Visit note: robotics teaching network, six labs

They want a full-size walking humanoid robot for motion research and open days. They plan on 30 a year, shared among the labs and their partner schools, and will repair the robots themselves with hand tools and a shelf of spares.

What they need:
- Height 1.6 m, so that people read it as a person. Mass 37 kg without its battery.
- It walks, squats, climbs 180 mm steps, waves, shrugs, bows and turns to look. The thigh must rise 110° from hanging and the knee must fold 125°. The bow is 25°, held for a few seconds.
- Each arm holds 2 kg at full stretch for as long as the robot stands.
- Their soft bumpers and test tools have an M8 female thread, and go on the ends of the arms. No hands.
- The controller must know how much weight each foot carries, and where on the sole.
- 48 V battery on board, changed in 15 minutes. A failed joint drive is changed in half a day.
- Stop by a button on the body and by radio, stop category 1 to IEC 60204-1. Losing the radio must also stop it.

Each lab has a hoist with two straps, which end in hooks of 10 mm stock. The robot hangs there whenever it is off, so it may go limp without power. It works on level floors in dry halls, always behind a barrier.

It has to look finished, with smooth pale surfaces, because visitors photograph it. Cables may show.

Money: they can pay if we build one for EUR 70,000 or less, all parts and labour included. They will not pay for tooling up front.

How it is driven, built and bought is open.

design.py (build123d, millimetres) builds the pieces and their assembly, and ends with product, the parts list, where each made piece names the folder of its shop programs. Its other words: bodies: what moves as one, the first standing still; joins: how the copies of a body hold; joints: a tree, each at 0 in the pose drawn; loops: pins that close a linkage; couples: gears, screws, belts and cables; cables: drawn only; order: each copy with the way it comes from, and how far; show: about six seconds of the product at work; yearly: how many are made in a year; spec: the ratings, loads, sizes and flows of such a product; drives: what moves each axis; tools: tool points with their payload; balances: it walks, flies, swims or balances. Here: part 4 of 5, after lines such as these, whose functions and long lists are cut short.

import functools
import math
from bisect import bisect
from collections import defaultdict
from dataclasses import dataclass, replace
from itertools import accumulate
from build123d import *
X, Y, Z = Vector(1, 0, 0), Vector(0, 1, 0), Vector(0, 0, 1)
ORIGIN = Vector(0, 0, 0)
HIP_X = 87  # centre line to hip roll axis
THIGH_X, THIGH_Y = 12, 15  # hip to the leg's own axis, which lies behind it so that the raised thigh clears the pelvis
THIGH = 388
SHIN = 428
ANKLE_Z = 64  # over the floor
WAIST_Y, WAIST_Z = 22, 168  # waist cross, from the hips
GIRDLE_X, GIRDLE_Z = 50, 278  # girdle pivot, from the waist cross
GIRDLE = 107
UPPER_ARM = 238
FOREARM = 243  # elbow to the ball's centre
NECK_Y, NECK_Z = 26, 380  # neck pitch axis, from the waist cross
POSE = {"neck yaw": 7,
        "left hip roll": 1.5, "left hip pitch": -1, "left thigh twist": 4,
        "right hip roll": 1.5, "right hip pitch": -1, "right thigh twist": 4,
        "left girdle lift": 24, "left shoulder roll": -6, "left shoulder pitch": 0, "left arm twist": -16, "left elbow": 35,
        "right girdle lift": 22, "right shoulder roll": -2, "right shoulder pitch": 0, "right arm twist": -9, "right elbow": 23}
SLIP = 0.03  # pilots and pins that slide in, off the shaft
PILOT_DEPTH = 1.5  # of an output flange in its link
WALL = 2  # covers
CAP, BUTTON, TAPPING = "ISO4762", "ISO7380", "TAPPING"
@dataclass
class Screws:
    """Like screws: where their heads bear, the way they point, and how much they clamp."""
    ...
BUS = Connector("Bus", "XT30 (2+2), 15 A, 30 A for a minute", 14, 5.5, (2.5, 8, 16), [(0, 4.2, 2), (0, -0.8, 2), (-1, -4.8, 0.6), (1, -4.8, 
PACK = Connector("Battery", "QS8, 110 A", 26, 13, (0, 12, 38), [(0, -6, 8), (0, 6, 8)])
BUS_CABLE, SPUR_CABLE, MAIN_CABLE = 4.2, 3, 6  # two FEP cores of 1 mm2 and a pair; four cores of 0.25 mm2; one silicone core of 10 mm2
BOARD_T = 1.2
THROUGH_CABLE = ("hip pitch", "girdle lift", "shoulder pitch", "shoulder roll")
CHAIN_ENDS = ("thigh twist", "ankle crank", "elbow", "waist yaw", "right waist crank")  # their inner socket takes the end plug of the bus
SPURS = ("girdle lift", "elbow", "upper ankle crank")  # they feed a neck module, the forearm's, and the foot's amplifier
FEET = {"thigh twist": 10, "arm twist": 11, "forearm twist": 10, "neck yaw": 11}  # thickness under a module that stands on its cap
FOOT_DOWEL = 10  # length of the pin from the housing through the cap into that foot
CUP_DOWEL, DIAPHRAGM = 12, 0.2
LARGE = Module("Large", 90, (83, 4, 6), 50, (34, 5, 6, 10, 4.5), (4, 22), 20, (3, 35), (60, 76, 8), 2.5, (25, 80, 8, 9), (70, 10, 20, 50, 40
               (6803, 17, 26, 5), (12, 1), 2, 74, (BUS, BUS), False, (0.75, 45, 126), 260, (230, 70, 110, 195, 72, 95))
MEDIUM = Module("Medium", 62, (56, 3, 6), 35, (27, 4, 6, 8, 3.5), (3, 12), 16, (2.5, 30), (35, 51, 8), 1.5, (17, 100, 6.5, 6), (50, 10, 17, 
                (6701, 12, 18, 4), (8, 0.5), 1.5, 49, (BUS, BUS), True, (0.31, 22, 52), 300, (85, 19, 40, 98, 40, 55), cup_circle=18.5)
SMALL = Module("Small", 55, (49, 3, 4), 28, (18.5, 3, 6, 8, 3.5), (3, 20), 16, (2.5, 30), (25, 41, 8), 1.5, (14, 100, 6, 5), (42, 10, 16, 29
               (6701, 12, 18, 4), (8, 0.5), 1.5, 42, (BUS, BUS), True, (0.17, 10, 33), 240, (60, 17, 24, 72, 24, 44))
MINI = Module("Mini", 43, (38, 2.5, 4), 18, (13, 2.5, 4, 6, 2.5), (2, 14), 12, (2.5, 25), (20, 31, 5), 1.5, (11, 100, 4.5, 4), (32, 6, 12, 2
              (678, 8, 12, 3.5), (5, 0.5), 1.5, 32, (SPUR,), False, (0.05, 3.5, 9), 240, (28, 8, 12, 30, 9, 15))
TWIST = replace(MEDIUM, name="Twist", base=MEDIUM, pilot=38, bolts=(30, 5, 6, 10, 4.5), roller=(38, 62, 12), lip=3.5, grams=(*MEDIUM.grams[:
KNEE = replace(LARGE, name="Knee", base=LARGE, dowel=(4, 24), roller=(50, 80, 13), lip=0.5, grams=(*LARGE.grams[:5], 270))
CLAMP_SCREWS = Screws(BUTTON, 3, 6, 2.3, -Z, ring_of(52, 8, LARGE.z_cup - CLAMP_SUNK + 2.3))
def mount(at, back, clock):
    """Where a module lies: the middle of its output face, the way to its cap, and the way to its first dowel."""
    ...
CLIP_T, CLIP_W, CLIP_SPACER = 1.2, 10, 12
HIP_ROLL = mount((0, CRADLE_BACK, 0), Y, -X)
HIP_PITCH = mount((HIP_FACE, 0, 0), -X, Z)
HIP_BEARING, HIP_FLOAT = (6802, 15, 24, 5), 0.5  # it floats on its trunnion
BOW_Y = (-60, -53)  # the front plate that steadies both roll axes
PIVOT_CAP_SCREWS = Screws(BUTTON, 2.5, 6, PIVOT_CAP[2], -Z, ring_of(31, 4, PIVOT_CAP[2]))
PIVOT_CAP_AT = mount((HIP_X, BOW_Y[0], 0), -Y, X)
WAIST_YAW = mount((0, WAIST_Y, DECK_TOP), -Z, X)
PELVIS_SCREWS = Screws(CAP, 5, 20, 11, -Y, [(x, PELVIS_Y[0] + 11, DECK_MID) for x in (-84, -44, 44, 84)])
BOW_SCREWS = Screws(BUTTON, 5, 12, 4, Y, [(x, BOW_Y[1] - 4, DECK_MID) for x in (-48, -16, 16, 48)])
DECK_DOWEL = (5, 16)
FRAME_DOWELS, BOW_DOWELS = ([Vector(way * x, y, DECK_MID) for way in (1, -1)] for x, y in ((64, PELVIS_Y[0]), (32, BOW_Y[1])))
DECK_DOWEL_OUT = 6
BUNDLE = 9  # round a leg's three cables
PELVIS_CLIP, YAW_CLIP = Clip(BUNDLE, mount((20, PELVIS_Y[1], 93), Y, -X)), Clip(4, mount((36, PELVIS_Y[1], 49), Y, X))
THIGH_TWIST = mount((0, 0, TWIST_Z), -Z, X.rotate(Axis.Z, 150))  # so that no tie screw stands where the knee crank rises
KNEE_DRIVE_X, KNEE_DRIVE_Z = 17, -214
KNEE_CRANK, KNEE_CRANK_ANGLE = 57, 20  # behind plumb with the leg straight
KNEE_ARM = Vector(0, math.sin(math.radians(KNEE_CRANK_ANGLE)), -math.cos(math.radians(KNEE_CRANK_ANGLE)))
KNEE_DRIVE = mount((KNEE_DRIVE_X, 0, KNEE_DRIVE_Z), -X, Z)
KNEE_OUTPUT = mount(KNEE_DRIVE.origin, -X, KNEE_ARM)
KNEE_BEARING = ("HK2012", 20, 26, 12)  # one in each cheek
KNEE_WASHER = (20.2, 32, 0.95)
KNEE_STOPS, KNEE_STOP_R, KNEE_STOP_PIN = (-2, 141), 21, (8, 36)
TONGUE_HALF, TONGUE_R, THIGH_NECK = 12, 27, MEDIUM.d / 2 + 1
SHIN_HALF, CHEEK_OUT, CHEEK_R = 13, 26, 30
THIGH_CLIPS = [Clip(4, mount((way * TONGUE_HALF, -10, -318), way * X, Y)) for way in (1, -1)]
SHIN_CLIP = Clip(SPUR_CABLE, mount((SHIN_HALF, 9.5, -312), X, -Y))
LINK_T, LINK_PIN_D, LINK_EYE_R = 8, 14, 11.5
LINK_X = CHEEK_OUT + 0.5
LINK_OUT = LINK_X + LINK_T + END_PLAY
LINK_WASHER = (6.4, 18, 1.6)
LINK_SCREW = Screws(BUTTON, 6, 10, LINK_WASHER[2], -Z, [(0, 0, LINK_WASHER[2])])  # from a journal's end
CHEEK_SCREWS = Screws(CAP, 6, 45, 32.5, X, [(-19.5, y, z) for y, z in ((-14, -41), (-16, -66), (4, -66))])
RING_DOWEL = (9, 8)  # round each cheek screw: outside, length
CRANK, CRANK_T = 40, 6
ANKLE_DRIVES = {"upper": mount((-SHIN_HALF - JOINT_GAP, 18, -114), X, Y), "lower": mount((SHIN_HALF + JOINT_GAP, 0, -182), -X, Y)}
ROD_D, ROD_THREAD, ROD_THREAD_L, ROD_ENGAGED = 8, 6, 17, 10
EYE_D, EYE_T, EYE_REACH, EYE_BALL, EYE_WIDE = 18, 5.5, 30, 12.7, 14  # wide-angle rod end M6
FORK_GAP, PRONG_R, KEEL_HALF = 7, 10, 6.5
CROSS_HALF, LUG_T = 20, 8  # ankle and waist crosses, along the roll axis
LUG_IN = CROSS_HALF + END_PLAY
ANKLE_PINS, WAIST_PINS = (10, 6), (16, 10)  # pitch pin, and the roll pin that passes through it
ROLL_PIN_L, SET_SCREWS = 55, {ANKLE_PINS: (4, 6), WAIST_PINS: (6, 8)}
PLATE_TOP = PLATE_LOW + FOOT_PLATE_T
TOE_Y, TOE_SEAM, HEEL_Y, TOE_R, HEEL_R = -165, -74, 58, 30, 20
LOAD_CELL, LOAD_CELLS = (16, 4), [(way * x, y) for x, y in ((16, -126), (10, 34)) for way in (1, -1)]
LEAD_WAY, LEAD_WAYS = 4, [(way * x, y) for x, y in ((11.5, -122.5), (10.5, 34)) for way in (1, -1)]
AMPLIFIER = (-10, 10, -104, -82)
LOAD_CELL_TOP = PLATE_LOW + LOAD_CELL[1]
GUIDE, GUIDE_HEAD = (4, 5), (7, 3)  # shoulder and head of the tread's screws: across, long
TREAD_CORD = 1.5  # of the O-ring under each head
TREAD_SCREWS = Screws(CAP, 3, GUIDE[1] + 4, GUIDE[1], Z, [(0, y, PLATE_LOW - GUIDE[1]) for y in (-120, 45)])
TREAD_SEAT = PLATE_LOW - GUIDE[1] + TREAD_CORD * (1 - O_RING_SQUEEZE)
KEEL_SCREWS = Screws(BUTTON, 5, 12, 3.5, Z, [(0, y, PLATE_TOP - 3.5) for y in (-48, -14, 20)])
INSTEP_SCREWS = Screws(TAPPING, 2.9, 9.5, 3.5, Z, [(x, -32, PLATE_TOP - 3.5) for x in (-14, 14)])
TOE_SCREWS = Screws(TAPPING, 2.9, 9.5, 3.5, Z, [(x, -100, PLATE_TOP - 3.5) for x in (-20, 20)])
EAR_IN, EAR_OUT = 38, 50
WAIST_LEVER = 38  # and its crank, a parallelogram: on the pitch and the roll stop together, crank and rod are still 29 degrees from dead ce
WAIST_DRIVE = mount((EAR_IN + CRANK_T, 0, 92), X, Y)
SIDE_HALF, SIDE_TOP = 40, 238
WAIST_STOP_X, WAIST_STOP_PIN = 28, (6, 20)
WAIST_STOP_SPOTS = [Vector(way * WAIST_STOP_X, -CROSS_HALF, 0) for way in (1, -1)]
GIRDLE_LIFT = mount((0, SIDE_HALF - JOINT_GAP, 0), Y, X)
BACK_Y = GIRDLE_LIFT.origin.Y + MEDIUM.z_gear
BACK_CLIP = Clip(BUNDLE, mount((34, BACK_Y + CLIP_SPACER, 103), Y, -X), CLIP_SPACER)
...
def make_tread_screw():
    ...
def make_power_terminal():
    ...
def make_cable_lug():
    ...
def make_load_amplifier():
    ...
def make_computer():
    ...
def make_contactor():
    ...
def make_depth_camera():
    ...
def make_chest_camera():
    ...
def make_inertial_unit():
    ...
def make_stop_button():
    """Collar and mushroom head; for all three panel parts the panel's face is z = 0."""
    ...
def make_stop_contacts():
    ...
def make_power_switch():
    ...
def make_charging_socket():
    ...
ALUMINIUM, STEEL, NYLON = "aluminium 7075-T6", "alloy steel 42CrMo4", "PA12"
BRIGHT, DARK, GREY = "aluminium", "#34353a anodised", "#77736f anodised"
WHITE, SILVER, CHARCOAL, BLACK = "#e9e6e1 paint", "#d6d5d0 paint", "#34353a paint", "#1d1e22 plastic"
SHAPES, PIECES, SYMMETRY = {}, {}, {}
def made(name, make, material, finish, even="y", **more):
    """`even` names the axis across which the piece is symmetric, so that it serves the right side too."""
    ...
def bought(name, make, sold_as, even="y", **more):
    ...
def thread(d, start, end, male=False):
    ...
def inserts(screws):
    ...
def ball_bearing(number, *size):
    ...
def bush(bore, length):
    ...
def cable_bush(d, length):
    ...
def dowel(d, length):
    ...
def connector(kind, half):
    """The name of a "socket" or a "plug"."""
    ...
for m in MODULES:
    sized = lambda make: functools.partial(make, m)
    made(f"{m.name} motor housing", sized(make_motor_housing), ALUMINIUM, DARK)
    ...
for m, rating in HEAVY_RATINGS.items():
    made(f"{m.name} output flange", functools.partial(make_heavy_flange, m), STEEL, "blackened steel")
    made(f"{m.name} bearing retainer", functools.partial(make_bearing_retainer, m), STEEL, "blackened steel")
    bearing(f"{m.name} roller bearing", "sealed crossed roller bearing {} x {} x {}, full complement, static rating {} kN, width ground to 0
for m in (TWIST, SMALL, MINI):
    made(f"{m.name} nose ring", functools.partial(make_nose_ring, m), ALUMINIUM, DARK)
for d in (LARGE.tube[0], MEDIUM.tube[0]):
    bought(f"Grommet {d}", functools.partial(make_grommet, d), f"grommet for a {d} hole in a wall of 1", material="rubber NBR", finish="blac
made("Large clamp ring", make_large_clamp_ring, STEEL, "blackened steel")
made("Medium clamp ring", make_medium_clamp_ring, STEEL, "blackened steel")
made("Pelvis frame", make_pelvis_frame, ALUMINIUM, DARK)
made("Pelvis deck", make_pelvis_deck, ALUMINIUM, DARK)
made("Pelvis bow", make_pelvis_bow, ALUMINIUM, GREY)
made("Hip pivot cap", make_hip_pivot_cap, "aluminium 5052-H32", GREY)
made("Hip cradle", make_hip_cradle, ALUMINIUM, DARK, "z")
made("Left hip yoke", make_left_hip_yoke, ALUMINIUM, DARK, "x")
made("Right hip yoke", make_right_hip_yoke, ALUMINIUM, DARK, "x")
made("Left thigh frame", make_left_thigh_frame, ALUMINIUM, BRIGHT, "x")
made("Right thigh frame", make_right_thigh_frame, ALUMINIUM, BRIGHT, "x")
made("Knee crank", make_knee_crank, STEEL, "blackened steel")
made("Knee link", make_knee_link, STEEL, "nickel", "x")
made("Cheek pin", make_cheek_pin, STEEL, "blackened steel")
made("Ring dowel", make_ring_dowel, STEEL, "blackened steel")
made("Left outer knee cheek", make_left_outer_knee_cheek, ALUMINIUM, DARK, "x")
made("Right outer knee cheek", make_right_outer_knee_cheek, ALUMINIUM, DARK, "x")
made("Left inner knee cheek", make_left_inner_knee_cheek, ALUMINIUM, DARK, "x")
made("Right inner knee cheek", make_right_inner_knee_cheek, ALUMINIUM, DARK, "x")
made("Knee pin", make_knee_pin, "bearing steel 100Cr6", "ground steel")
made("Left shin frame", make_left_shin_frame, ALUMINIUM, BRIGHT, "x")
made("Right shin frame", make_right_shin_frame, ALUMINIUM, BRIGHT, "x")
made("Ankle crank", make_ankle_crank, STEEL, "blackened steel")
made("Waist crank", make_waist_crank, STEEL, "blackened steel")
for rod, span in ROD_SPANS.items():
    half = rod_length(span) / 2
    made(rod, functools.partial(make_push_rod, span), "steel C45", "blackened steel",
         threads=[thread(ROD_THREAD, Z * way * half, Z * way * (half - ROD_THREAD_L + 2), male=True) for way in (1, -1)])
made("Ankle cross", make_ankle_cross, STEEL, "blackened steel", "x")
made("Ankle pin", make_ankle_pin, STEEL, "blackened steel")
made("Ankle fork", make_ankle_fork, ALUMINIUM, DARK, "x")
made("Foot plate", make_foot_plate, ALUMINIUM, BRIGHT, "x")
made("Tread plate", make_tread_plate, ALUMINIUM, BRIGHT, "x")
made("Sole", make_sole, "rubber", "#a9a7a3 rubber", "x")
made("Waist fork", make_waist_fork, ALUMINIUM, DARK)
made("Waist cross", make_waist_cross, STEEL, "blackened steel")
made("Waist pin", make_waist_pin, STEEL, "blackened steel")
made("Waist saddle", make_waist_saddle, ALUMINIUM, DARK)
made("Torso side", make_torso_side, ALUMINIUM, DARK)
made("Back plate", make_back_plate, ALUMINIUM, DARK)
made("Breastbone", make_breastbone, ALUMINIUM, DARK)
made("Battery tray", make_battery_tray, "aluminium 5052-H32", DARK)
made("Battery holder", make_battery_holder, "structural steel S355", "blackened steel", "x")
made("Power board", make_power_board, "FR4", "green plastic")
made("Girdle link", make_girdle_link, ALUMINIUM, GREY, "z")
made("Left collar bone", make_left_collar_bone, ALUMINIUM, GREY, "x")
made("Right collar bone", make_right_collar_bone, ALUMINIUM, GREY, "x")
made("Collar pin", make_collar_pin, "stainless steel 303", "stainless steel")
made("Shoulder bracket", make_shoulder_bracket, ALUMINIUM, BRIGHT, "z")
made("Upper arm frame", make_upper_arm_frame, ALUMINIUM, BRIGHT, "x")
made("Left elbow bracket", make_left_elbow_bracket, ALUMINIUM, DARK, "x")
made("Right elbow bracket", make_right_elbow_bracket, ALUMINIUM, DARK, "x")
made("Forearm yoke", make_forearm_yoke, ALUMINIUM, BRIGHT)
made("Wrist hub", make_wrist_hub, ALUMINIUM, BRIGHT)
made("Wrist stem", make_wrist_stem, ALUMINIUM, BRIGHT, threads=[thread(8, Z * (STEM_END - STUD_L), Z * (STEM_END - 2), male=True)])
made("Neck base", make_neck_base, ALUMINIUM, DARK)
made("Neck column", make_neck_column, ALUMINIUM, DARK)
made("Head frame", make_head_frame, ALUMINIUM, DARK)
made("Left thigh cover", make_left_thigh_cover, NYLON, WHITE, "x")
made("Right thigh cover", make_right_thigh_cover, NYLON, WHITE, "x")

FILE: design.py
made("Left thigh back cover", make_left_thigh_back_cover, NYLON, WHITE, "x")
made("Right thigh back cover", make_right_thigh_back_cover, NYLON, WHITE, "x")
made("Shin cover", make_shin_cover, NYLON, WHITE, "x")
made("Left upper arm cover", make_left_upper_arm_cover, NYLON, WHITE, "x")
made("Right upper arm cover", make_right_upper_arm_cover, NYLON, WHITE, "x")
made("Left forearm cover", make_left_forearm_cover, NYLON, WHITE, "x")
made("Right forearm cover", make_right_forearm_cover, NYLON, WHITE, "x")
made("Chest cover", make_chest_cover, NYLON, WHITE)
made("Keyhole inset", make_keyhole_inset, NYLON, CHARCOAL)
made("Back cover", make_back_cover, NYLON, CHARCOAL)
made("Pelvis cover", make_pelvis_cover, NYLON, WHITE)
made("Waist cover", make_waist_cover, NYLON, CHARCOAL)
made("Throat cover", make_throat_cover, NYLON, CHARCOAL)
made("Instep cover", make_instep_cover, NYLON, SILVER, "x")
made("Toe cover", make_toe_cover, NYLON, SILVER, "x")
made("Toe pad", make_toe_pad, NYLON, CHARCOAL, "x")
made("Head shell", make_head_shell, NYLON, WHITE)
made("Visor", make_visor, "PC", "#08080a plastic")

ROD_END = "female wide-angle rod end M6, right-hand, bore 6, 6.8 kN"
STOP = "emergency stop mushroom button M16 x 1, head 30, twist release, 2 NC, 3 A"
SWITCH = "latching push switch M16 x 1, flush, 250 V 3 A"
CHARGER = "circular connector GX16, 2 pins, panel socket, 125 V 7 A"
bought("Rod end eye", make_rod_end_eye, ROD_END, material="steel", finish="blackened steel", grams=18, threads=[thread(ROD_THREAD, Z * -EYE_REACH, Z * (12 - EYE_REACH))])
bought("Rod end ball", make_rod_end_ball, ROD_END, material="bearing steel", finish="chrome", grams=6)
bought("Jam nut", functools.partial(make_nut, ROD_THREAD, 10, 3), "ISO4035 M6")
bought("Lock nut", make_lock_nut, "ISO7040 M6")
bought("Hand ball", make_hand_ball, "rubber ball 45 with M8 brass insert", material="rubber", finish="#0c0c10 plastic", grams=62,
       threads=[thread(8, Z * (BALL_FLAT - BALL_RECESS), Z * (BALL_FLAT - STUD_L - 3))])
bought("Lifting eye", make_lifting_eye, "swivel lifting eye M6 x 9, 100 kg in any direction", material="steel", finish="blackened steel", grams=20,
       threads=[thread(6, ORIGIN, Z * -EYE_BOLT.length, male=True)])
bought("Knee bearing", functools.partial(make_sleeve, KNEE_BEARING[1] + SLIP, *KNEE_BEARING[2:]),
       "drawn cup needle bearing {}, {} x {} x {}, static rating 12 kN".format(*KNEE_BEARING), material="bearing steel", finish="bright steel", grams=14)
bought("Knee washer", functools.partial(make_sleeve, *KNEE_WASHER), "composite thrust washer 20 x 32 x 1", material="steel, bronze and PTFE", finish="bronze", grams=3.4)
bought("Link washer", functools.partial(make_sleeve, *LINK_WASHER), "large washer 6.4 x 18 x 1.6, steel, ISO 7093", material="steel", finish="zinc steel", grams=2.8)
bought("Load cell", make_load_cell, "compression load cell 16 x 5 with a crowned button, 1 kN", material="stainless steel", finish="stainless steel", grams=6)
bought("Tread screw", make_tread_screw, "shoulder screw {} x {}, M3".format(*GUIDE), material="alloy steel", finish="blackened steel", grams=1.5,
       threads=[thread(TREAD_SCREWS.d, Z * -TREAD_SCREWS.grip, Z * -TREAD_SCREWS.length, male=True)])
bought("Tread O-ring", functools.partial(make_o_ring, GUIDE[0], TREAD_CORD), f"ORING {GUIDE[0]}x{TREAD_CORD}")
bought("Bus end plug", functools.partial(make_plug, BUS, 4), f"keyed plug with a 120 ohm resistor on its signal pins, {BUS.series}", material="PA6 and brass", finish=BLACK, grams=1)
bought("Power terminal", make_power_terminal, "solder-in screw terminal REDCUBE WP-THRBU, M5, 85 A", material="brass", finish="nickel", grams=4.5,
       threads=[thread(LUG_SCREW.d, Z * TERMINAL[1], Z * 0.3)])
bought("Cable lug", make_cable_lug, "crimped ring terminal DIN 46234 5-10, for 10 mm2", material="copper", finish="nickel", grams=2.3)
bought("Load amplifier", make_load_amplifier, "potted bridge amplifier, four channels, CAN FD, 48 V", "x", material="PA6", finish=BLACK, grams=6)
bought("Battery", make_battery, "lithium-ion battery pack 48 V 9 Ah, 13S2P of 21700 power cells, 80 A, with protection board and thermistor", material="ABS",
       finish="#23407a plastic", grams=2050)
bought("Stop receiver", make_stop_receiver, "radio stop receiver with safety relay, 12 V: two channels, watchdog and feedback inputs, monitored reset, 1 s delay; with a hand transmitter, and a gate lock with a transmitter of its own",
       material="PA6", finish="#d8b020 plastic", grams=55, threads=inserts(RECEIVER_SCREWS))
bought("Brake resistor", make_brake_resistor, "aluminium-housed brake resistor 3.9 ohm, 1 kJ a pulse, with a thermal switch that opens at 120 C", material="aluminium", finish=BRIGHT, grams=45)
bought("Computer", make_computer, "real-time computer 12 V 25 W with fan and five CAN FD ports", material="aluminium", finish=BLACK, grams=340,
       threads=inserts(COMPUTER_SCREWS))
bought("Contactor", make_contactor, "DC contactor 48 V 100 A, two poles and a mirror contact, coil 12 V", material="PA6", finish=BLACK, grams=120,
       threads=inserts(CONTACTOR_SCREWS) + [thread(LUG_SCREW.d, pole.origin, pole.origin - Y * 8) for pole in CONTACTOR_POLES.values()])
bought("Inertial unit", make_inertial_unit, "inertial measurement unit, six axes, 5 V", material="aluminium", finish="#d0641c paint", grams=25)
bought("Depth camera", make_depth_camera, "stereo depth camera 42 x 42 x 23, USB 5 V", material="aluminium", finish=BRIGHT, grams=60, threads=inserts(HEAD_CAMERA_SCREWS))
bought("Chest camera", make_chest_camera, "fisheye camera module 32 x 32, USB 5 V", material="glass", finish="#08080a plastic", grams=22)
# The stop's head slides by 4 and the switch's button by 2.5; each is one piece with its body, and pins and solder tabs are left off
bought("Stop button", make_stop_button, STOP, material="PA6", finish="#c0281e plastic", grams=11, threads=[thread(PANEL_THREAD, ORIGIN, Z * -9.5, male=True)])
bought("Stop contacts", make_stop_contacts, STOP, material="PA6", finish="grey plastic", grams=5)
bought("Power switch", make_power_switch, SWITCH, material="stainless steel 304", finish="stainless steel", grams=16, threads=[thread(PANEL_THREAD, ORIGIN, Z * -15, male=True)])
bought("Charging socket", make_charging_socket, CHARGER, material="zinc", finish="nickel", grams=12, threads=[thread(PANEL_THREAD, Z * -WALL, Z * 9.5, male=True)])
bought("Stop button nut", functools.partial(make_sleeve, PANEL_THREAD, 20, 4), STOP, material="PA6", finish="grey plastic", grams=1.5, threads=[thread(PANEL_THREAD, ORIGIN, Z * 4)])
bought("Power switch nut", functools.partial(make_nut, PANEL_THREAD, 18, 3), SWITCH, material="brass", finish="nickel", grams=2.4, threads=[thread(PANEL_THREAD, ORIGIN, Z * 3)])
bought("Charging socket nut", functools.partial(make_nut, PANEL_THREAD, 18, 2), CHARGER, material="brass", finish="nickel", grams=1.4, threads=[thread(PANEL_THREAD, ORIGIN, Z * 2)])
bought("Insert", functools.partial(make_sleeve, *INSERT[:2], -INSERT[2]), f"INSERT M{INSERT[0]}x{INSERT[2]}")
bought("Clip spacer", functools.partial(make_sleeve, 4.2, 8, -CLIP_SPACER), f"spacer sleeve 4.2 x 8 x {CLIP_SPACER}", material="PA6", finish=BLACK, grams=0.5)
bought("Board spacer", functools.partial(make_sleeve, 3.2, 6, STANDOFF), "spacer sleeve 3.2 x 6 x 6", material="PA6", finish=BLACK, grams=0.2)


# ---------------------------------------------------------------- Links, joints and the order of assembly

LEFT, RIGHT, MIDDLE = "left ", "right ", ""
PLACES, BODIES = defaultdict(list), {"pelvis": []}
JOINS, JOINTS, LOOPS, COUPLES, DRIVES, TOOLS, CABLES = [], [], [], [], [], [], []
MOUNTS, PORTS, LUGS = {}, {}, {}
TRUNK = ("pelvis", "waist fork", "waist cross", "torso", "neck", "head")
spread, swing = (math.radians(POSE["left hip " + axis]) for axis in ("roll", "pitch"))
FRAMES = {"pelvis": Pos(0, -18, ANKLE_Z + ((THIGH + SHIN) * math.cos(swing) + THIGH_Y * math.sin(swing)) * math.cos(spread) - THIGH_X * math.sin(spread))}


def numbers(vector):
    return [round(v, 6) for v in vector]


def group(name, steps):
    return {"group": name, "steps": steps}


class Link:
    """A link of either side. Points, ways and planes are given for the left one, and mirrored for the right."""

    def __init__(self, side, name):
        self.side, self.name = side, name if name in TRUNK else side + name

    def own(self, vector):
        v = Vector(vector)
        return Vector(-v.X, v.Y, v.Z) if self.side == RIGHT else v

    def point(self, point):
        return Plane(FRAMES[self.name]).from_local_coords(self.own(point))

    def way(self, way):
        return self.point(way) - self.point(ORIGIN)

    def hinge(self, joint, name, at, axis, span=None):
        """The next link, on a hinge whose range is counted from the upright pose."""
        link, angle = Link(self.side, name), POSE.get(self.side + joint, 0)
        hand = -1 if self.side == RIGHT else 1
        FRAMES[link.name] = FRAMES[self.name] * Location(tuple(self.own(at)), tuple(self.own(axis) * hand), angle)
        BODIES[link.name] = []
        JOINTS.append({"name": self.side + joint, "type": "hinge", "on": self.name, "moves": link.name, "at": numbers(self.point(at)),
                       "axis": numbers(self.way(axis) * hand), **({"range": [round(end - angle, 1) for end in span]} if span else {})})
        return link

    def put(self, piece, at=Plane.XY, on=None):
        """Places a copy in this link's coordinates, on this link or another, and gives its name."""
        piece = piece if piece in PIECES else (self.side + piece).capitalize()
        turn = SYMMETRY[piece] if self.side == RIGHT else "y"
        plane = Plane(origin=self.own(at.origin), x_dir=self.own(at.x_dir) * (-1 if turn == "x" else 1), z_dir=self.own(at.z_dir) * (-1 if turn == "z" else 1))
        PLACES[piece].append(FRAMES[self.name] * plane.location)
        copy = f"{piece}-{len(PLACES[piece])}"
        BODIES[(on or self).name].append(copy)
        return copy

    def step(self, copies, *moves):
        """A step of the order; the moves lead from the copies' place outward."""
        copies = [copies] if isinstance(copies, str) else list(copies)
        if len(moves) == 1:
            return {"put": copies, "from": numbers(self.way(moves[0]).normalized()), "travel": round(Vector(moves[0]).length, 1)}
        return {"put": copies, **({"path": [numbers(self.way(move)) for move in moves]} if moves else {})}

    def fit(self, built, *moves):
        """Steps that build a group aside and bring it in."""
        return [built, self.step("@" + built["group"], *moves)]

    def screw(self, screws, at=Plane.XY, on=None, then=()):
        size = f"{'' if screws.kind == TAPPING else 'M'}{screws.d}x{screws.length}"
        name = {CAP: "Cap", BUTTON: "Button", TAPPING: "Tapping"}[screws.kind] + " screw " + size
        bought(name, functools.partial(make_screw, screws.kind, screws.d, screws.length), f"{screws.kind} {size}")
        out = at.from_local_coords(-screws.way) - at.origin
        return self.step([self.put(name, along(at.from_local_coords(spot), out), on) for spot in screws.spots], out * (screws.length + 6), *then)

    def press(self, piece, at, into, move, how="press", on=None):
        copy = self.put(piece, at, on)
        JOINS.append([copy, into, how])
        return self.step(copy, move)

    def clip(self, clip):
        name = bought(f"Cable clip {clip.d}", functools.partial(make_cable_clip, clip.d), f"nylon P-clip {clip.d} mm, {CLIP_W} wide, M4, black",
                      material="PA6", finish=BLACK, grams=0.55, flexible=True)
        up, screws = clip.at.z_dir, clip.screws()
        spacers = [self.put("Clip spacer", along(Vector(screws.spots[0]) - up * 2 * CLIP_T, up))] if clip.spacer else []
        return [*(self.step(copy, up * 12) for copy in (*spacers, self.put(name, clip.at))), self.screw(screws)]


def along(at, way):
    return Plane(origin=at, z_dir=way)


def wired(link, board, sockets):
    """Steps that solder sockets onto a board, and steps that push their plugs in."""
    steps, plugs = [link.step(board)], []
    for port, (kind, at, plug) in sockets.items():
        steps.append(link.press(connector(kind, "socket"), at, board, at.z_dir * 8, "solder"))
        if plug:
            plugs.append(link.press(plug, at, steps[-1]["put"][0], at.z_dir * 9))
            PORTS[port] = (link, at, kind)
    return steps, plugs


def lugged(link, port, at):
    """Steps that screw a main cable's lug onto its terminal."""
    LUGS[port] = (link, at)
    return [link.step(link.put("Cable lug", at), at.z_dir * 30), link.screw(LUG_SCREW, at)]


def module(m, joint, case, output, at, flange_at=None):
    """Builds a joint module aside. Its housing is fast to the link `case`, in whose coordinates it lies at `at`."""
    name, back, core, hand = case.side + joint, at.z_dir, m.core, case.own(X).X
    rotor = case.hinge(joint + " rotor", joint + " rotor", at.origin, back)
    driven = next(j for j in JOINTS if j["name"] == name)
    sense = round(Vector(driven["axis"]).dot(Vector(JOINTS[-1]["axis"]))) * (1 if driven["on"] == case.name else -1)
    flange_at = flange_at or Plane(at.location * Rot(0, 0, sense * POSE.get(name, 0)))
    cup_at, lift = Plane(flange_at.location * Rot(0, 0, hand * m.cup_turn)), m.z_cup - core.z_cup
    part = lambda piece, on, z=0: case.put(f"{core.name} {piece}", (cup_at if on is output else at).offset(lift + z), on)
    flange = case.put(f"{m.name} output flange", flange_at, output)
    tube, cup, output_ring = (part(p, output) for p in ("cable tube", "flexspline", "output encoder ring"))
    housing, spline, seal, cap, stator = (part(p, case) for p in ("motor housing", "circular spline", "shaft seal", "end cap", "stator"))
    shaft, magnets, cam, motor_ring = (part(p, rotor) for p in ("rotor shaft", "rotor", "wave generator", "motor encoder ring"))
    board, o_ring = part("driver board", case, core.z_board), part("O-ring", case, (core.z_board + BOARD_T + core.z_spigot) / 2)
    other_plugs = {**({"inner": "Bus end plug"} if name.endswith(CHAIN_ENDS) else {}), **({} if joint in SPURS else {"spur": None})}
    driver, plugs = wired(case, board, {
        f"{name} {port}": (kind, Plane(at.location * Rot(0, 0, hand * angle) * Pos(r, 0, m.z_board + BOARD_T)), other_plugs.get(port, connector(kind, "plug")))
        for port, (kind, r, angle) in m.sockets.items()})
    balls = [[case.put(ring, at.offset(m.z_ball + m.seal + k * m.ball[3]), on) for ring, on in zip(ball_bearing(*m.ball), (rotor, case))] for k in (1, 0)]
    JOINS.extend([[tube, flange, "glue"], [output_ring, tube, "glue"], [stator, housing, "glue"], [board, stator, "solder"],
                  [magnets, shaft, "glue"], [motor_ring, shaft, "glue"], [cam, shaft, "glue"], [seal, housing, "press"],
                  *(list(join) for rings in balls for join in zip(rings, (shaft, housing), ("press", "glue")))])
    behind, ahead = back * (m.z_end + 5), back * -(m.z_end + 5)
    spindle = group(name + " spindle", [case.step(shaft), case.step(magnets, ahead), case.step(motor_ring, behind)])
    motor = group(name + " motor", [case.step(housing), *(case.step(rings, ahead) for rings in balls), case.step(seal, ahead), *case.fit(spindle, behind),
                                    case.step(stator, behind), case.step(cam, ahead)])
    pinned = group(name + " spline", [case.step(spline), *(case.press(dowel(m.dowel[0], m.case_dowel), along(at.from_local_coords(spot + Z * (m.z_gear - m.case_out)), back), spline, ahead)
                                                           for spot in m.case_spots)])
    steps = [case.step(flange),
             *(case.press(dowel(*m.dowel), along(flange_at.from_local_coords(spot - Z * (PILOT_DEPTH + m.dowel_out)), back), flange, ahead, m.dowel_join, output) for spot in m.dowel_spots)]
    if m.cup_circle:
        steps += [case.press(dowel(m.dowel[0], CUP_DOWEL), along(cup_at.from_local_coords(spot + Z * (m.z_cup_top - 0.3)), -back), flange, behind, on=output) for spot in m.cup_spots]
    if not m.base:
        steps.append(case.step(roller_rings(m, case, output, at), behind))
        JOINS.append([steps[-1]["put"][0], flange, "press"])
    steps.append(case.step(tube, behind))
    if m.clamped:
        steps += [case.step(part("clamp ring", output), behind), *([case.screw(CLAMP_SCREWS, flange_at, output)] if m is LARGE else [])]
    steps += [case.step(cup, behind), case.screw(m.cup_screws, cup_at, output), case.press(f"{core.name} tube seal", cup_at.offset(lift), tube, behind, on=output),
              *case.fit(pinned, behind), *case.fit(motor, behind), case.step(output_ring, behind), *case.fit(group(name + " driver", driver), behind),
              case.step(o_ring, behind), case.step(cap, behind), case.screw(m.closing_screws, at), *plugs]
    if joint in FEET:
        spot = m.case_spots[1] + Z * (m.z_rear + (m.web - FOOT_DOWEL) / 2)
        steps.append(case.press(dowel(m.dowel[0], FOOT_DOWEL), along(at.from_local_coords(spot), back), housing, behind))
    if joint in THROUGH_CABLE:
        steps += [case.press(f"Grommet {m.tube[0]}", at.offset(m.z_end), cap, back * 8, "snap"),
                  case.press(cable_bush(m.tube[0] - 2 * m.tube[1], 6), at.offset(-PILOT_DEPTH - 0.5), tube, back * -10, "glue", output)]
    COUPLES.append({"follows": rotor.name, "drive": name, "ratio": -sense * m.gear[1], "between": [cam, cup], "unit": True})
    DRIVES.append({"joint": name, "by": [stator, magnets], "rated": m.torque[1], "peak": m.torque[2], "speed": m.speed, "brake": False})
    MOUNTS[name] = (m, case, output, at)
    return group(name + " module", steps)


def roller_rings(m, case, output, at):
    return [case.put(f"{m.name} roller bearing {ring} ring", at.offset(m.z_roller), on) for ring, on in (("inner", output), ("outer", case))]


def retained(m, case, output, at):
    """Steps that slide a heavy module's roller bearing in from the front, and screw its retainer down."""
    if not m.base:
        return []
    ahead = at.z_dir * -20
    return [case.step(roller_rings(m, case, output, at), ahead), case.step(case.put(f"{m.name} bearing retainer", at), ahead), case.screw(m.retainer_screws, at)]


def seated(m, joint, case, output, at, *moves, flange_at=None):
    """Steps that plug a module into a link's seat."""
    built = module(m, joint, case, output, at, flange_at)
    return [*case.fit(built, *(moves or [at.z_dir * 30])), case.screw(m.seat_screws, at, then=moves[1:]), *retained(m, case, output, at)]


def standing(m, joint, case, output, at):
    """Steps that stand a module on a link's foot, and close it with its nose ring."""
    built = module(m, joint, case, output, at)
    return [*case.fit(built, at.z_dir * -30), case.step(case.put(f"{m.name} nose ring", at), at.z_dir * -30), case.screw(m.nose_screws, at), *retained(m, case, output, at)]


def crank_drive(piece, joint, case, at, span):
    """Steps that fit a medium module with its crank, and the crank's link."""
    crank = case.hinge(joint, joint, at.origin, X, span)
    return crank, [*seated(MEDIUM, joint, case, crank, at), case.step(case.put(piece, at, crank), at.z_dir * -12), case.screw(MEDIUM.output_screws, at, crank)]


def push_rod(piece, case, crank, lever, drive, lever_ball):
    """Steps that fit a rod from a crank down to a lever, and screw its upper ball to the crank."""
    rod, ball = Link(MIDDLE, case.side + piece.lower()), crank_ball(drive)
    top, low = case.point(ball), lever.point(lever_ball)
    up, span = (top - low).normalized(), (top - low).length
    bolt = case.way(X)
    FRAMES[rod.name], BODIES[rod.name] = Plane(origin=(top + low) / 2, x_dir=bolt - up * bolt.dot(up), z_dir=up).location, []
    JOINTS.append({"name": rod.name, "type": "ball", "on": crank.name, "moves": rod.name, "at": numbers(top), "axis": numbers(up)})
    LOOPS.append({"between": [rod.name, lever.name], "type": "ball", "at": numbers(low), "axis": numbers(up)})
    steps = [rod.step(rod.put(piece))]
    for way, ball_copy in ((Z, case.put("Rod end ball", along(ball, X), crank)), (-Z, lever.put("Rod end ball", along(lever_ball, X)))):
        end = mount(way * span / 2, way, X)
        steps += [rod.step(rod.put("Jam nut", end.offset(-EYE_REACH - 3)), way * 20), rod.step([rod.put("Rod end eye", end), ball_copy], way * 20)]
    screw = Screws(BUTTON, ROD_THREAD, 20, EYE_WIDE, drive.z_dir, [ball - drive.z_dir * EYE_WIDE / 2])
    return [*case.fit(group(rod.name, steps), Y * 60), case.screw(screw, on=crank)]


def roll_pin(cross, pins):
    """Steps that push a cross's roll pin in and lock it; it is drawn out by the thread in its end."""
    d, (lock, length) = pins[1], SET_SCREWS[pins]
    pin = bought(f"Roll pin {d}", functools.partial(make_roll_pin, d, lock), f"hardened and ground pivot shaft {d} f7 x {ROLL_PIN_L}, one end tapped M{lock}",
                 material="hardened steel, 60 HRC", finish="ground steel", grams=round(0.006 * d * d * ROLL_PIN_L))
    screw = bought(f"Set screw M{lock}x{length}", functools.partial(make_set_screw, lock, length), f"ISO4026 M{lock}x{length}")
    return [cross.step(cross.put(pin, along(Y * -ROLL_PIN_L / 2, Y)), -Y * 70), cross.step(cross.put(screw, along(X * (d / 2 + length), X)), X * 50)]


def level_foot(side, shin):
    """Sets the ankle's angles so that the sole lies flat."""
    up = Plane(FRAMES[shin.name]).to_local_coords(FRAMES[shin.name].position + Z)
    POSE[side + "ankle pitch"] = math.degrees(math.atan2(-up.Y, up.Z))
    POSE[side + "ankle roll"] = math.degrees(math.asin(shin.own(up).X))


def build_foot(foot):
    plate, fork, tread = foot.put("Foot plate"), foot.put("Ankle fork"), foot.put("Tread plate")
    soled = group(foot.side + "tread", [foot.step(tread), foot.press("Sole", Plane.XY, tread, -Z * 10, "glue")])
    return group(foot.name, [
        foot.step(plate), foot.press("Load amplifier", Plane.XY, plate, Z * 20, "glue"),
        *(foot.press(cable_bush(LEAD_WAY, 3), along((x, y, PLATE_TOP), -Z), plate, Z * 10, "glue") for x, y in LEAD_WAYS),
        *(foot.press("Load cell", along((x, y, LOAD_CELL_TOP), -Z), plate, -Z * 10, "glue") for x, y in LOAD_CELLS),
        foot.step(foot.put("Instep cover"), Z * 50), foot.step(foot.put("Toe cover"), Z * 50), foot.step(fork, Z * 70),
        foot.press("Toe pad", Plane.XY, plate, Z * 40, "glue"), *(foot.screw(s) for s in (KEEL_SCREWS, INSTEP_SCREWS, TOE_SCREWS)),
        *(foot.press(bush(ANKLE_PINS[1], LUG_T), along(way * LUG_IN, way), fork, -Y * 12) for way in (Y, -Y)),
        *foot.fit(soled, -Z * 10),
        foot.step([foot.put("Tread O-ring", along((x, y, (z + TREAD_SEAT) / 2), Z)) for x, y, z in TREAD_SCREWS.spots], -Z * 10),
        foot.step([foot.put("Tread screw", along(spot, -Z)) for spot in TREAD_SCREWS.spots], -Z * 16)])


def build_shin(side, shin):
    level_foot(side, shin)
    cross = shin.hinge("ankle pitch", "ankle cross", Z * -SHIN, X, (-58, 42))
    foot = cross.hinge("ankle roll", "foot", ORIGIN, Y, (-20, 20))
    frame, block = shin.put("shin frame"), cross.put("Ankle cross")
    steps = [shin.step(frame), *(shin.press(bush(ANKLE_PINS[0], SHIN_HALF - FORK_GAP), along(way * FORK_GAP - Z * SHIN, way), frame, way * 12) for way in (X, -X))]
    cranks = {}
    for name, drive in ANKLE_DRIVES.items():
        cranks[name], fitting = crank_drive("Ankle crank", f"{name} ankle crank", shin, drive, (-58, 42))
        steps += fitting
    steps += [shin.step(block, -Z * 30), cross.step(cross.put("Ankle pin", mount(ORIGIN, X, Y)), X * 40), *foot.fit(build_foot(foot), -Z * 50),
              *roll_pin(cross, ANKLE_PINS)]
    for name, drive in ANKLE_DRIVES.items():
        steps += push_rod(f"{name.title()} ankle rod", shin, cranks[name], foot, drive, heel_ball(drive))
    outside = KEEL_HALF + EYE_WIDE
    steps += [foot.screw(Screws(BUTTON, ROD_THREAD, 50, 2 * outside, -X, [(outside, CRANK, 0)])), foot.step(foot.put("Lock nut", along((-outside, CRANK, 0), -X)), -X * 15)]
    return group(shin.name, steps)


def build_knee(thigh, shin, crank, link):
    """Steps that hang the shin on the thigh's tongue between its cheeks, and close the parallelogram."""
    arm = KNEE_ARM * KNEE_CRANK
    eyes = (arm, arm + Z * (THIGH + KNEE_DRIVE_Z))
    steps = shin.fit(build_shin(shin.side, shin), -Z * 50)
    for name, way in (("outer", X), ("inner", -X)):
        cheek = shin.put(name + " knee cheek")
        fitted = [shin.step(cheek), shin.press("Knee bearing", along(way * SHIN_HALF, way), cheek, way * -20)]
        if name == "outer":
            fitted.append(shin.press("Cheek pin", along(arm + X * SHIN_HALF, X), cheek, -X * 30))
        steps += [shin.step(shin.put("Knee washer", along(way * TONGUE_HALF, way), thigh), way * 20),
                  shin.step([shin.put("Ring dowel", along(way * (SHIN_HALF - RING_DOWEL[1] / 2) + Vector(0, y, z), way)) for _, y, z in CHEEK_SCREWS.spots], way * 15),
                  *shin.fit(group(f"{shin.side}{name} cheek", fitted), way * 20)]
    bar = shin.put("Knee link", mount(arm + X * LINK_X, X, Y), link)
    bushed = group(link.name, [shin.step(bar), *(shin.press(bush(LINK_PIN_D, LINK_T), along(eye + X * LINK_X, X), bar, X * 12, on=link) for eye in eyes)])
    steps += [shin.screw(CHEEK_SCREWS), *shin.fit(bushed, X * 20)]
    for eye, on in zip(eyes, (shin, crank)):
        end = along(eye + X * LINK_OUT, X)
        steps += [shin.step(shin.put("Link washer", end, on), X * 10), shin.screw(LINK_SCREW, end, on)]
    return steps


def build_leg(side, cradle):
    yoke = cradle.hinge("hip pitch", "hip yoke", ORIGIN, -X, (-30, 125))
    thigh = yoke.hinge("thigh twist", "thigh", (THIGH_X, THIGH_Y, 0), Z, (-45, 45))
    shin = thigh.hinge("knee", "shin", Z * -THIGH, X, (0, 140))
    crank = thigh.hinge("knee crank", "knee crank", KNEE_DRIVE.origin, X, (0, 140))
    arm = KNEE_ARM * KNEE_CRANK
    link = crank.hinge("knee link", "knee link", arm + X * (LINK_X + LINK_T / 2 - KNEE_DRIVE_X), X)
    LOOPS.append({"between": [link.name, shin.name], "at": numbers(shin.point(arm + X * (LINK_X + LINK_T / 2))), "axis": numbers(shin.way(X))})
    frame, lever, hanger = thigh.put("thigh frame"), thigh.put("Knee crank", KNEE_OUTPUT, crank), yoke.put("hip yoke")
    steps = [thigh.step(frame), thigh.press("Knee pin", along(Z * -THIGH, X), frame, -X * 45),
             thigh.press(dowel(*KNEE_STOP_PIN), along((-KNEE_STOP_PIN[1] / 2, 0, KNEE_STOP_R - THIGH), X), frame, -X * 35),
             *seated(KNEE, "knee crank", thigh, crank, KNEE_DRIVE, flange_at=KNEE_OUTPUT), thigh.step(lever, X * 20), thigh.screw(KNEE.output_screws, KNEE_OUTPUT, crank),
             *standing(TWIST, "thigh twist", thigh, yoke, THIGH_TWIST), yoke.step(hanger, Z * 20),
             yoke.screw(TWIST.output_screws, shifted(THIGH_TWIST, (THIGH_X, THIGH_Y, 0))), *build_knee(thigh, shin, crank, link),
             *(step for clip in THIGH_CLIPS for step in thigh.clip(clip)), *shin.clip(SHIN_CLIP),
             thigh.step(thigh.put("thigh cover"), -Y * 80), thigh.step(thigh.put("thigh back cover"), Y * 80),
             *(thigh.screw(s) for s in THIGH_FRONT_SCREWS + THIGH_BACK_SCREWS),
             shin.step(shin.put("Shin cover"), -Y * 70), *(shin.screw(s) for s in SHIN_COVER_SCREWS)]
    return [*yoke.fit(group(side + "leg", steps), X * 80), yoke.screw(LARGE.output_screws, HIP_PITCH)]


def build_pelvis():
    pelvis = Link(MIDDLE, "pelvis")
    steps, bow, cradles = [pelvis.step(pelvis.put("Pelvis frame")), *pelvis.clip(YAW_CLIP)], pelvis.put("Pelvis bow"), {}
    bow_steps = [pelvis.step(bow)]
    for side in (LEFT, RIGHT):
        half = Link(side, "pelvis")
        cradles[side] = cradle = half.hinge("hip roll", "hip cradle", X * HIP_X, -Y, (-20, 90))
        steps += [*seated(LARGE, "hip roll", half, cradle, shifted(HIP_ROLL, X * HIP_X)), cradle.step(cradle.put("Hip cradle"), -Y * 20),
                  cradle.screw(LARGE.output_screws, HIP_ROLL), *half.clip(PELVIS_CLIP)]
        pair = [cradle.put(ring, along(Y * BOW_Y[1], -Y), on) for ring, on in zip(ball_bearing(*HIP_BEARING), (cradle, pelvis))]
        JOINS.append([pair[1], bow, "press"])
        bow_steps += [pelvis.step(pair, Y * 15), half.step(half.put("Hip pivot cap", PIVOT_CAP_AT), -Y * 10), half.screw(PIVOT_CAP_SCREWS, PIVOT_CAP_AT)]
    legs = [step for side, cradle in cradles.items() for step in build_leg(side, cradle)]
    for side, cradle in cradles.items():
        steps += seated(LARGE, "hip pitch", cradle, Link(side, "hip yoke"), HIP_PITCH, -X * 27, -Z * 120)
    fork = pelvis.hinge("waist yaw", "waist fork", (0, WAIST_Y, WAIST_Z), Z, (-60, 60))
    plate = pelvis.put("Pelvis deck")
    pins = [pelvis.press(dowel(*DECK_DOWEL), along(spot + way * DECK_DOWEL_OUT, -way), plate, way * 15) for spots, way in ((FRAME_DOWELS, Y), (BOW_DOWELS, -Y)) for spot in spots]
    deck = group("deck", [pelvis.step(plate), *pins, *seated(TWIST, "waist yaw", pelvis, fork, WAIST_YAW)])
    return [*steps, *pelvis.fit(deck, -Y * 8, Z * 70), pelvis.screw(PELVIS_SCREWS), *pelvis.fit(group("bow", bow_steps), -Y * 20), pelvis.screw(BOW_SCREWS), *legs]

def build_arm(side, girdle):
    """Steps that hang an arm on its girdle link."""
    shoulder = girdle.hinge("shoulder pitch", "shoulder", X * GIRDLE, -X, (-60, 170))
    arm = shoulder.hinge("shoulder roll", "upper arm", ORIGIN, -Y, (-10, 130))
    elbow = arm.hinge("arm twist", "elbow bracket", Z * -UPPER_ARM, Z, (-90, 90))
    forearm = elbow.hinge("elbow", "forearm", ORIGIN, -X, (0, 130))
    wrist = forearm.hinge("forearm twist", "wrist", ORIGIN, Z, (-90, 90))
    bracket, yoke, ball = elbow.put("elbow bracket"), forearm.put("Forearm yoke"), wrist.put("Hand ball", Plane.XY.offset(-FOREARM))
    frame, shoulder_bracket = arm.put("Upper arm frame"), shoulder.put("Shoulder bracket")
    TOOLS.append({"on": ball, "at": numbers(wrist.point(Z * -FOREARM)), "payload_kg": 2})
    lower = group(forearm.name, [
        forearm.step(yoke), *standing(MINI, "forearm twist", forearm, wrist, FOREARM_TWIST),
        wrist.step(wrist.put("Wrist hub", FOREARM_TWIST), -Z * 15), wrist.screw(MINI.output_screws, FOREARM_TWIST),
        wrist.step(wrist.put("Wrist stem"), -Z * 25), *(wrist.screw(s) for s in STEM_SCREWS), wrist.step(ball, -Z * 25)])
    upper = group(arm.name, [
        elbow.step(bracket), *seated(SMALL, "elbow", elbow, forearm, ELBOW), *standing(SMALL, "arm twist", elbow, arm, shifted(ARM_TWIST, Z * UPPER_ARM)),
        arm.step(frame, Z * 15), arm.screw(SMALL.output_screws, ARM_TWIST),
        *forearm.fit(lower, X * 60), forearm.screw(SMALL.output_screws, ELBOW)])
    return [*seated(MEDIUM, "shoulder pitch", girdle, shoulder, shifted(SHOULDER_PITCH, X * GIRDLE), -X * 24, Z * 80),
            shoulder.step(shoulder_bracket, X * 15), shoulder.screw(MEDIUM.output_screws, SHOULDER_PITCH),
            *seated(MEDIUM, "shoulder roll", shoulder, arm, SHOULDER_ROLL, -Y * 60), *arm.fit(upper, Y * 70),
            arm.screw(MEDIUM.output_screws, SHOULDER_ROLL), *arm.clip(ARM_CLIP),
            arm.step(arm.put("upper arm cover"), (42, -56, 0)), arm.screw(UPPER_ARM_SCREWS),
            forearm.step(forearm.put("forearm cover"), (30, -60, 0)), forearm.screw(FOREARM_SCREWS)]


def build_head(torso):
    neck = torso.hinge("neck yaw", "neck", (0, NECK_Y, NECK_Z), Z, (-70, 70))
    head = neck.hinge("neck pitch", "head", ORIGIN, X, (-35, 35))
    base, column, skull = torso.put("Neck base"), neck.put("Neck column"), head.put("Head shell")
    hood = group("head shell", [head.step(skull), head.press("Visor", Plane.XY, skull, -Y * 30, "glue")])
    return [torso.step(base, Z * 50), torso.screw(NECK_SCREWS), *standing(MINI, "neck yaw", torso, neck, shifted(NECK_YAW, (0, NECK_Y, NECK_Z))),
            torso.step(torso.put("Throat cover"), -Y * 2, Z * 70), torso.screw(THROAT_SCREW),
            neck.step(column, Z * 15), neck.screw(MINI.output_screws, NECK_YAW), *seated(MINI, "neck pitch", neck, head, NECK_PITCH),
            head.step(head.put("Head frame"), X * 15), head.screw(MINI.output_screws, NECK_PITCH),
            head.step(head.put("Depth camera"), -Y * 40), head.screw(HEAD_CAMERA_SCREWS), *head.fit(hood, Z * 13, -Y * 13, Z * 150), head.screw(SKULL_SCREWS)]


def build_torso():
    fork = Link(MIDDLE, "waist fork")
    cross = fork.hinge("waist pitch", "waist cross", ORIGIN, X, (-30, 30))
    torso = cross.hinge("waist roll", "torso", ORIGIN, Y, (-20, 20))
    ears, block, saddle, breastbone = fork.put("Waist fork"), cross.put("Waist cross"), torso.put("Waist saddle"), torso.put("Breastbone")
    lugs = [torso.press(bush(WAIST_PINS[1], LUG_T), along(way * LUG_IN, way), saddle, way * 12) for way in (Y, -Y)]
    stops = [cross.press(dowel(*WAIST_STOP_PIN), along(spot - Y * LUG_T, Y), block, -Y * 20) for spot in WAIST_STOP_SPOTS]
    steps = [fork.step(ears, Z * 15), fork.screw(TWIST.output_screws, shifted(WAIST_YAW, (0, -WAIST_Y, -WAIST_Z))),
             *(fork.press(bush(WAIST_PINS[0], EAR_OUT - EAR_IN), along(way * EAR_IN, way), ears, way * 18) for way in (X, -X)),
             *cross.fit(group("cross", [cross.step(block), *stops]), Z * 50), cross.step(cross.put("Waist pin", mount(ORIGIN, X, Y)), X * 110),
             *torso.fit(group("saddle", [torso.step(saddle), *lugs]), Z * 40), *roll_pin(cross, WAIST_PINS),
             torso.step(torso.put("Inertial unit"), Z * 20), torso.screw(IMU_SCREWS)]
    for side in (LEFT, RIGHT):
        half, lever = Link(side, "torso"), Link(side, "waist fork")
        plate = half.step(half.put("Torso side"))
        crank, fitting = crank_drive("Waist crank", "waist crank", half, WAIST_DRIVE, (-51, 47))
        steps += [*half.fit(group(side + "torso side", [plate, *fitting]), X * 30), half.screw(SADDLE_SCREWS), *push_rod("Waist rod", half, crank, lever, WAIST_DRIVE, WAIST_BALL),
                  lever.screw(Screws(BUTTON, ROD_THREAD, 35, EAR_OUT - EAR_IN + EYE_WIDE, -X, [(EAR_OUT, WAIST_LEVER, 0)])),
                  lever.step(lever.put("Lock nut", along(WAIST_BALL - X * EYE_WIDE / 2, -X)), -X * 11, Y * 30)]
    steps += [torso.step(torso.put("Back plate"), Y * 20), torso.screw(BACK_SCREWS), torso.step(torso.put("Computer"), -Y * 80), torso.screw(COMPUTER_SCREWS),
              torso.step(torso.put("Brake resistor"), -X * 30), torso.screw(RESISTOR_SCREWS)]
    pivots, pins = [torso.press(dowel(*DROP_PIN), along(spot, Y), breastbone, -Y * 15) for spot in DROP_SPOTS], []
    for side in (LEFT, RIGHT):
        half, pivot = Link(side, "torso"), Vector(GIRDLE_X, 0, GIRDLE_Z)
        girdle = half.hinge("girdle lift", "girdle", pivot, -Y, (-10, 25))
        link, collar_bone = girdle.put("Girdle link"), girdle.put("collar bone")
        steps += [*seated(MEDIUM, "girdle lift", half, girdle, shifted(GIRDLE_LIFT, pivot)), girdle.step(link, -Y * 90), girdle.screw(MEDIUM.output_screws, GIRDLE_LIFT),
                  *build_arm(side, girdle), girdle.step(girdle.put("Lifting eye", mount(EYE_BOLT.spots[0], Z, Y)), Z * 15),
                  girdle.step(collar_bone, -Y * 20), girdle.screw(COLLAR_SCREWS), *half.clip(BACK_CLIP)]
        pivots.append(half.press(bush(COLLAR_PIN_D, BREAST_T), along(pivot - Y * SIDE_HALF, -Y), breastbone, -Y * 12))
        pins.append(girdle.press("Collar pin", along(Y * COLLAR_Y[0], -Y), collar_bone, -Y * 20))
    units = {"Contactor": CONTACTOR_SCREWS, "Stop receiver": RECEIVER_SCREWS}
    tray = group("tray", [torso.step(torso.put("Battery tray")), *(step for unit, screws in units.items() for step in (torso.step(torso.put(unit), Y * 20), torso.screw(screws))),
                          *(step for name, pole in CONTACTOR_POLES.items() for step in lugged(torso, "contactor " + name, pole))])
    board = torso.put("Power board", POWER_BOARD_AT)
    on_board = lambda u, v, turn: Plane(POWER_BOARD_AT.location * Pos(u, v, POWER_BOARD[2]) * Rot(0, 0, turn))
    soldered, plugs = wired(torso, board, {port: (kind, on_board(u, v, 180 * (v > 0)), connector(kind, "plug")) for port, (kind, u, v) in POWER_PORTS.items()})
    for name, u in TERMINALS.items():
        at = on_board(u, TERMINAL_ROW, 90)
        soldered.append(torso.press("Power terminal", at, board, Y * 8, "solder"))
        plugs += lugged(torso, name, at.offset(TERMINAL[1]))
    power = group("power board", soldered)
    steps += [*build_head(torso), *torso.fit(group("breastbone", [torso.step(breastbone), *pivots]), -Y * 20), torso.screw(BREAST_SCREWS), *pins,
              *torso.fit(tray, -Y * 40), torso.screw(TRAY_SCREWS),
              torso.step([torso.put("Board spacer", along((x, BACK_Y, z), Y)) for x, _, z in BOARD_SCREWS.spots], Y * 15),
              *torso.fit(power, Y * 20), torso.screw(BOARD_SCREWS), *plugs]
    battery = torso.put("Battery")
    steps.append(torso.step(battery, Z * 17, -Y * 70))
    for x in (-HOLDER_X, HOLDER_X):
        at = shifted(Plane.XY, X * x)
        steps += [torso.step(torso.put("Battery holder", at), Z * 14, -Y * 60), torso.screw(HOLDER_SCREW, at)]
    steps.append(torso.press(connector(PACK, "plug"), BATTERY_PORT, battery, Z * 14))
    PORTS["pack"] = (torso, BATTERY_PORT, PACK)
    chest, inset = torso.put("Chest cover"), torso.put("Keyhole inset")
    JOINS.append([inset, chest, "glue"])
    front = group("chest", [torso.step(chest), torso.step(inset, Y * 80), torso.press("Chest camera", Plane.XY, inset, Y * 80, "glue"),
                            *(torso.press("Insert", along((x, TRAY_Y, z), Y), chest, Y * 15) for x, _, z in CHEST_SCREWS.spots)])
    back = [torso.step(torso.put("Back cover"))]
    for piece, x in PANEL_X.items():
        face = Vector(x, PANEL_Y, PANEL_Z)
        way, nut_at = (-Y, face) if piece == "Charging socket" else (Y, face - Y * WALL)
        back += [torso.step(torso.put(piece, along(face, Y)), way * 45), torso.step(torso.put(piece + " nut", along(nut_at, -way)), way * -45)]
    back.append(torso.step(torso.put("Stop contacts", along((PANEL_X["Stop button"], PANEL_Y, PANEL_Z), Y)), -Y * 45))
    pelvis = Link(MIDDLE, "pelvis")
    return [*steps, *torso.fit(front, -Y * 90), torso.screw(CHEST_SCREWS, then=[Y * 120]), *torso.fit(group("back", back), Y * 50), torso.screw(BACK_COVER_SCREWS),
            pelvis.step(pelvis.put("Pelvis cover"), -Y * 150), pelvis.screw(PELVIS_COVER_SCREWS), fork.step(fork.put("Waist cover"), -Y * 30), fork.screw(WAIST_COVER_SCREWS)]


ORDER = build_pelvis() + build_torso()


# ---------------------------------------------------------------- Cables

def station(link, point, way=None):
    return [link.name, numbers(link.point(point)), *([numbers(link.way(way).normalized())] if way else [])]


def backward(stations):
    return [[*s[:2], *([-v for v in way] for way in s[2:])] for s in stations[::-1]]


def leave(port, face=Z, lane=0):
    """Out of a plug by one of its faces: Z is its top, X its long side and Y an end."""
    link, at, kind = PORTS[port]
    _, rim, top = kind.heights
    start = at.from_local_coords((face.X * kind.wide / 2, face.Y * kind.long / 2 + lane, top if face.Z else (rim + top) / 2))
    return [station(link, start, at.from_local_coords(face) - at.origin)]


def enter(*port):
    return backward(leave(*port))


def from_lug(port):
    link, at = LUGS[port]
    return [station(link, at.from_local_coords((LUG[3], 0, LUG[2] / 2)), at.x_dir)]


def through(joint):
    """Along a module's tube, from its cap to its output."""
    m, case, output, at = MOUNTS[joint]
    end = station(case, at.origin + at.z_dir * PILOT_DEPTH, -at.z_dir)
    return [station(case, at.origin + at.z_dir * (m.z_end - 1), -at.z_dir), [output.name, *end[1:]]]


def cable(d, *runs):
    CABLES.append({"d": d, "finish": "black rubber", "through": [s for run in runs for s in run]})


def via(side, name, *points):
    """Points on a link, each as (x, y, z) or as ((x, y, z), way)."""
    return [station(Link(side, name), *(p if len(p) == 2 else [p])) for p in points]


def clipped(side, name, clip, aside=ORIGIN):
    """Down through a P-clip."""
    middle = clip.at.from_local_coords((0, 0, CLIP_T + clip.d / 2)) + aside
    return via(side, name, *((middle + Z * way * CLIP_W / 4, -Z) for way in (1, -1)))


def down_the_back(side, branch, lane):
    """From the power board to the pelvis, in a loop behind the waist that a leg's three cables share; lane is -1, 0 or 1."""
    aside, x = (Y * (BUNDLE - BUS_CABLE) / 2).rotate(Axis.Z, -120 * lane), lane * (BUS_CABLE + 1)
    return [*leave(side + branch, -Y), *clipped(side, "torso", BACK_CLIP, aside), *via(side, "torso", ((26 + x, 68, 54), -Z)),
            *via(side, "waist fork", (18 + x, 106, 22), ((14 + x, 120, -8), -Z), (16 + x, 96, -36)), *clipped(side, "pelvis", PELVIS_CLIP, aside)]


def wire_leg(side):
    on, lane, low = functools.partial(via, side), KEEL_HALF + 1.8, PLATE_TOP + 4
    outer_clip, inner_clip = (clipped(side, "thigh", clip) for clip in THIGH_CLIPS)
    cable(BUS_CABLE, down_the_back(side, "hip roll", 1), on("pelvis", (46, 110, 46)), enter(side + "hip roll outer", Y))
    cable(BUS_CABLE, down_the_back(side, "hip pitch", 0), on("pelvis", (22, 99, 31), (13, 69, -6), (10, 25, -1)), on("hip cradle", (-63, 15, 34)), enter(side + "hip pitch outer"))
    cable(BUS_CABLE, leave(side + "hip pitch inner"), on("hip cradle", ((-54, 0, 7), -Z), ((-41, 0, -6), X)), through(side + "hip pitch"), on("hip yoke", (64, 1, -4), ((86, 8, -45), -Z)),
          on("thigh", (52, 6, -98), (32, 20, -122), (3, 34, -125), (-23, 29, -130), (-31, 20, -146)), enter(side + "thigh twist outer", X))
    cable(BUS_CABLE, down_the_back(side, "knee", -1), on("pelvis", (11, 101, 18), (5, 70, -20)), on("hip cradle", (-62, 15, -13)), on("hip yoke", (-43, 11, -54)),
          on("thigh", (-44, 12, -103), (-40, 7, -138), (-48, 1, -163)), enter(side + "knee crank outer", X))
    cable(BUS_CABLE, leave(side + "knee crank inner", -X), on("thigh", (-51, 1, -246), (-40, 2, -272), ((-2, 0, -284), X), (14, -5, -294)), outer_clip,
          on("thigh", (23, -16, -348), (45, -18, -389)), on("shin", (49, -3, -40), (46, 30, -78)), enter(side + "upper ankle crank outer", Y))
    cable(BUS_CABLE, leave(side + "hip roll inner", -Y), on("pelvis", (46, 117, -33), (21, 69, -32)), on("hip cradle", (-53, 15, -15)), on("hip yoke", (-43, -2, -58)),
          on("thigh", (-42, 5, -108), (-38, 0, -138), (-47, -9, -164), (-50, -11, -190), (-52, -11, -244), (-37, -10, -276)), inner_clip,
          on("thigh", (-22, -16, -347), (-40, -18, -389)), on("shin", (-43, -5, -42), (-45, 17, -105)), enter(side + "lower ankle crank outer", -Y))
    cable(SPUR_CABLE, leave(side + "upper ankle crank spur"), on("shin", (54, 26, -144) if side == LEFT else (54, 26, -109), (45, 19, -205), (24, 14, -268)), clipped(side, "shin", SHIN_CLIP),
          on("shin", (13, 22, -347), (-9, 76, -350)),
          on("foot", ((11, 72, 46), -Z), (-1, 51, -19), (9, 40, -34), ((lane, 20, low + 4), -Y), ((lane, TOE_SEAM + 6, low + 3), -Y), ((5, AMPLIFIER[3], low + 1), -Y)))
    for x, y in LEAD_WAYS:
        beside = math.copysign(lane, x)
        ahead = [((beside, -24, low), -Y), ((beside, AMPLIFIER[3], low), -Y)] if y > 0 else [((beside, AMPLIFIER[2], low), Y)]
        way = ahead[0][1]
        cable(1.2, on("foot", ((x, y, LOAD_CELL_TOP), Z), ((x, y, PLATE_TOP), Z), (Vector(x, y, low) + way * 4, way), *ahead))
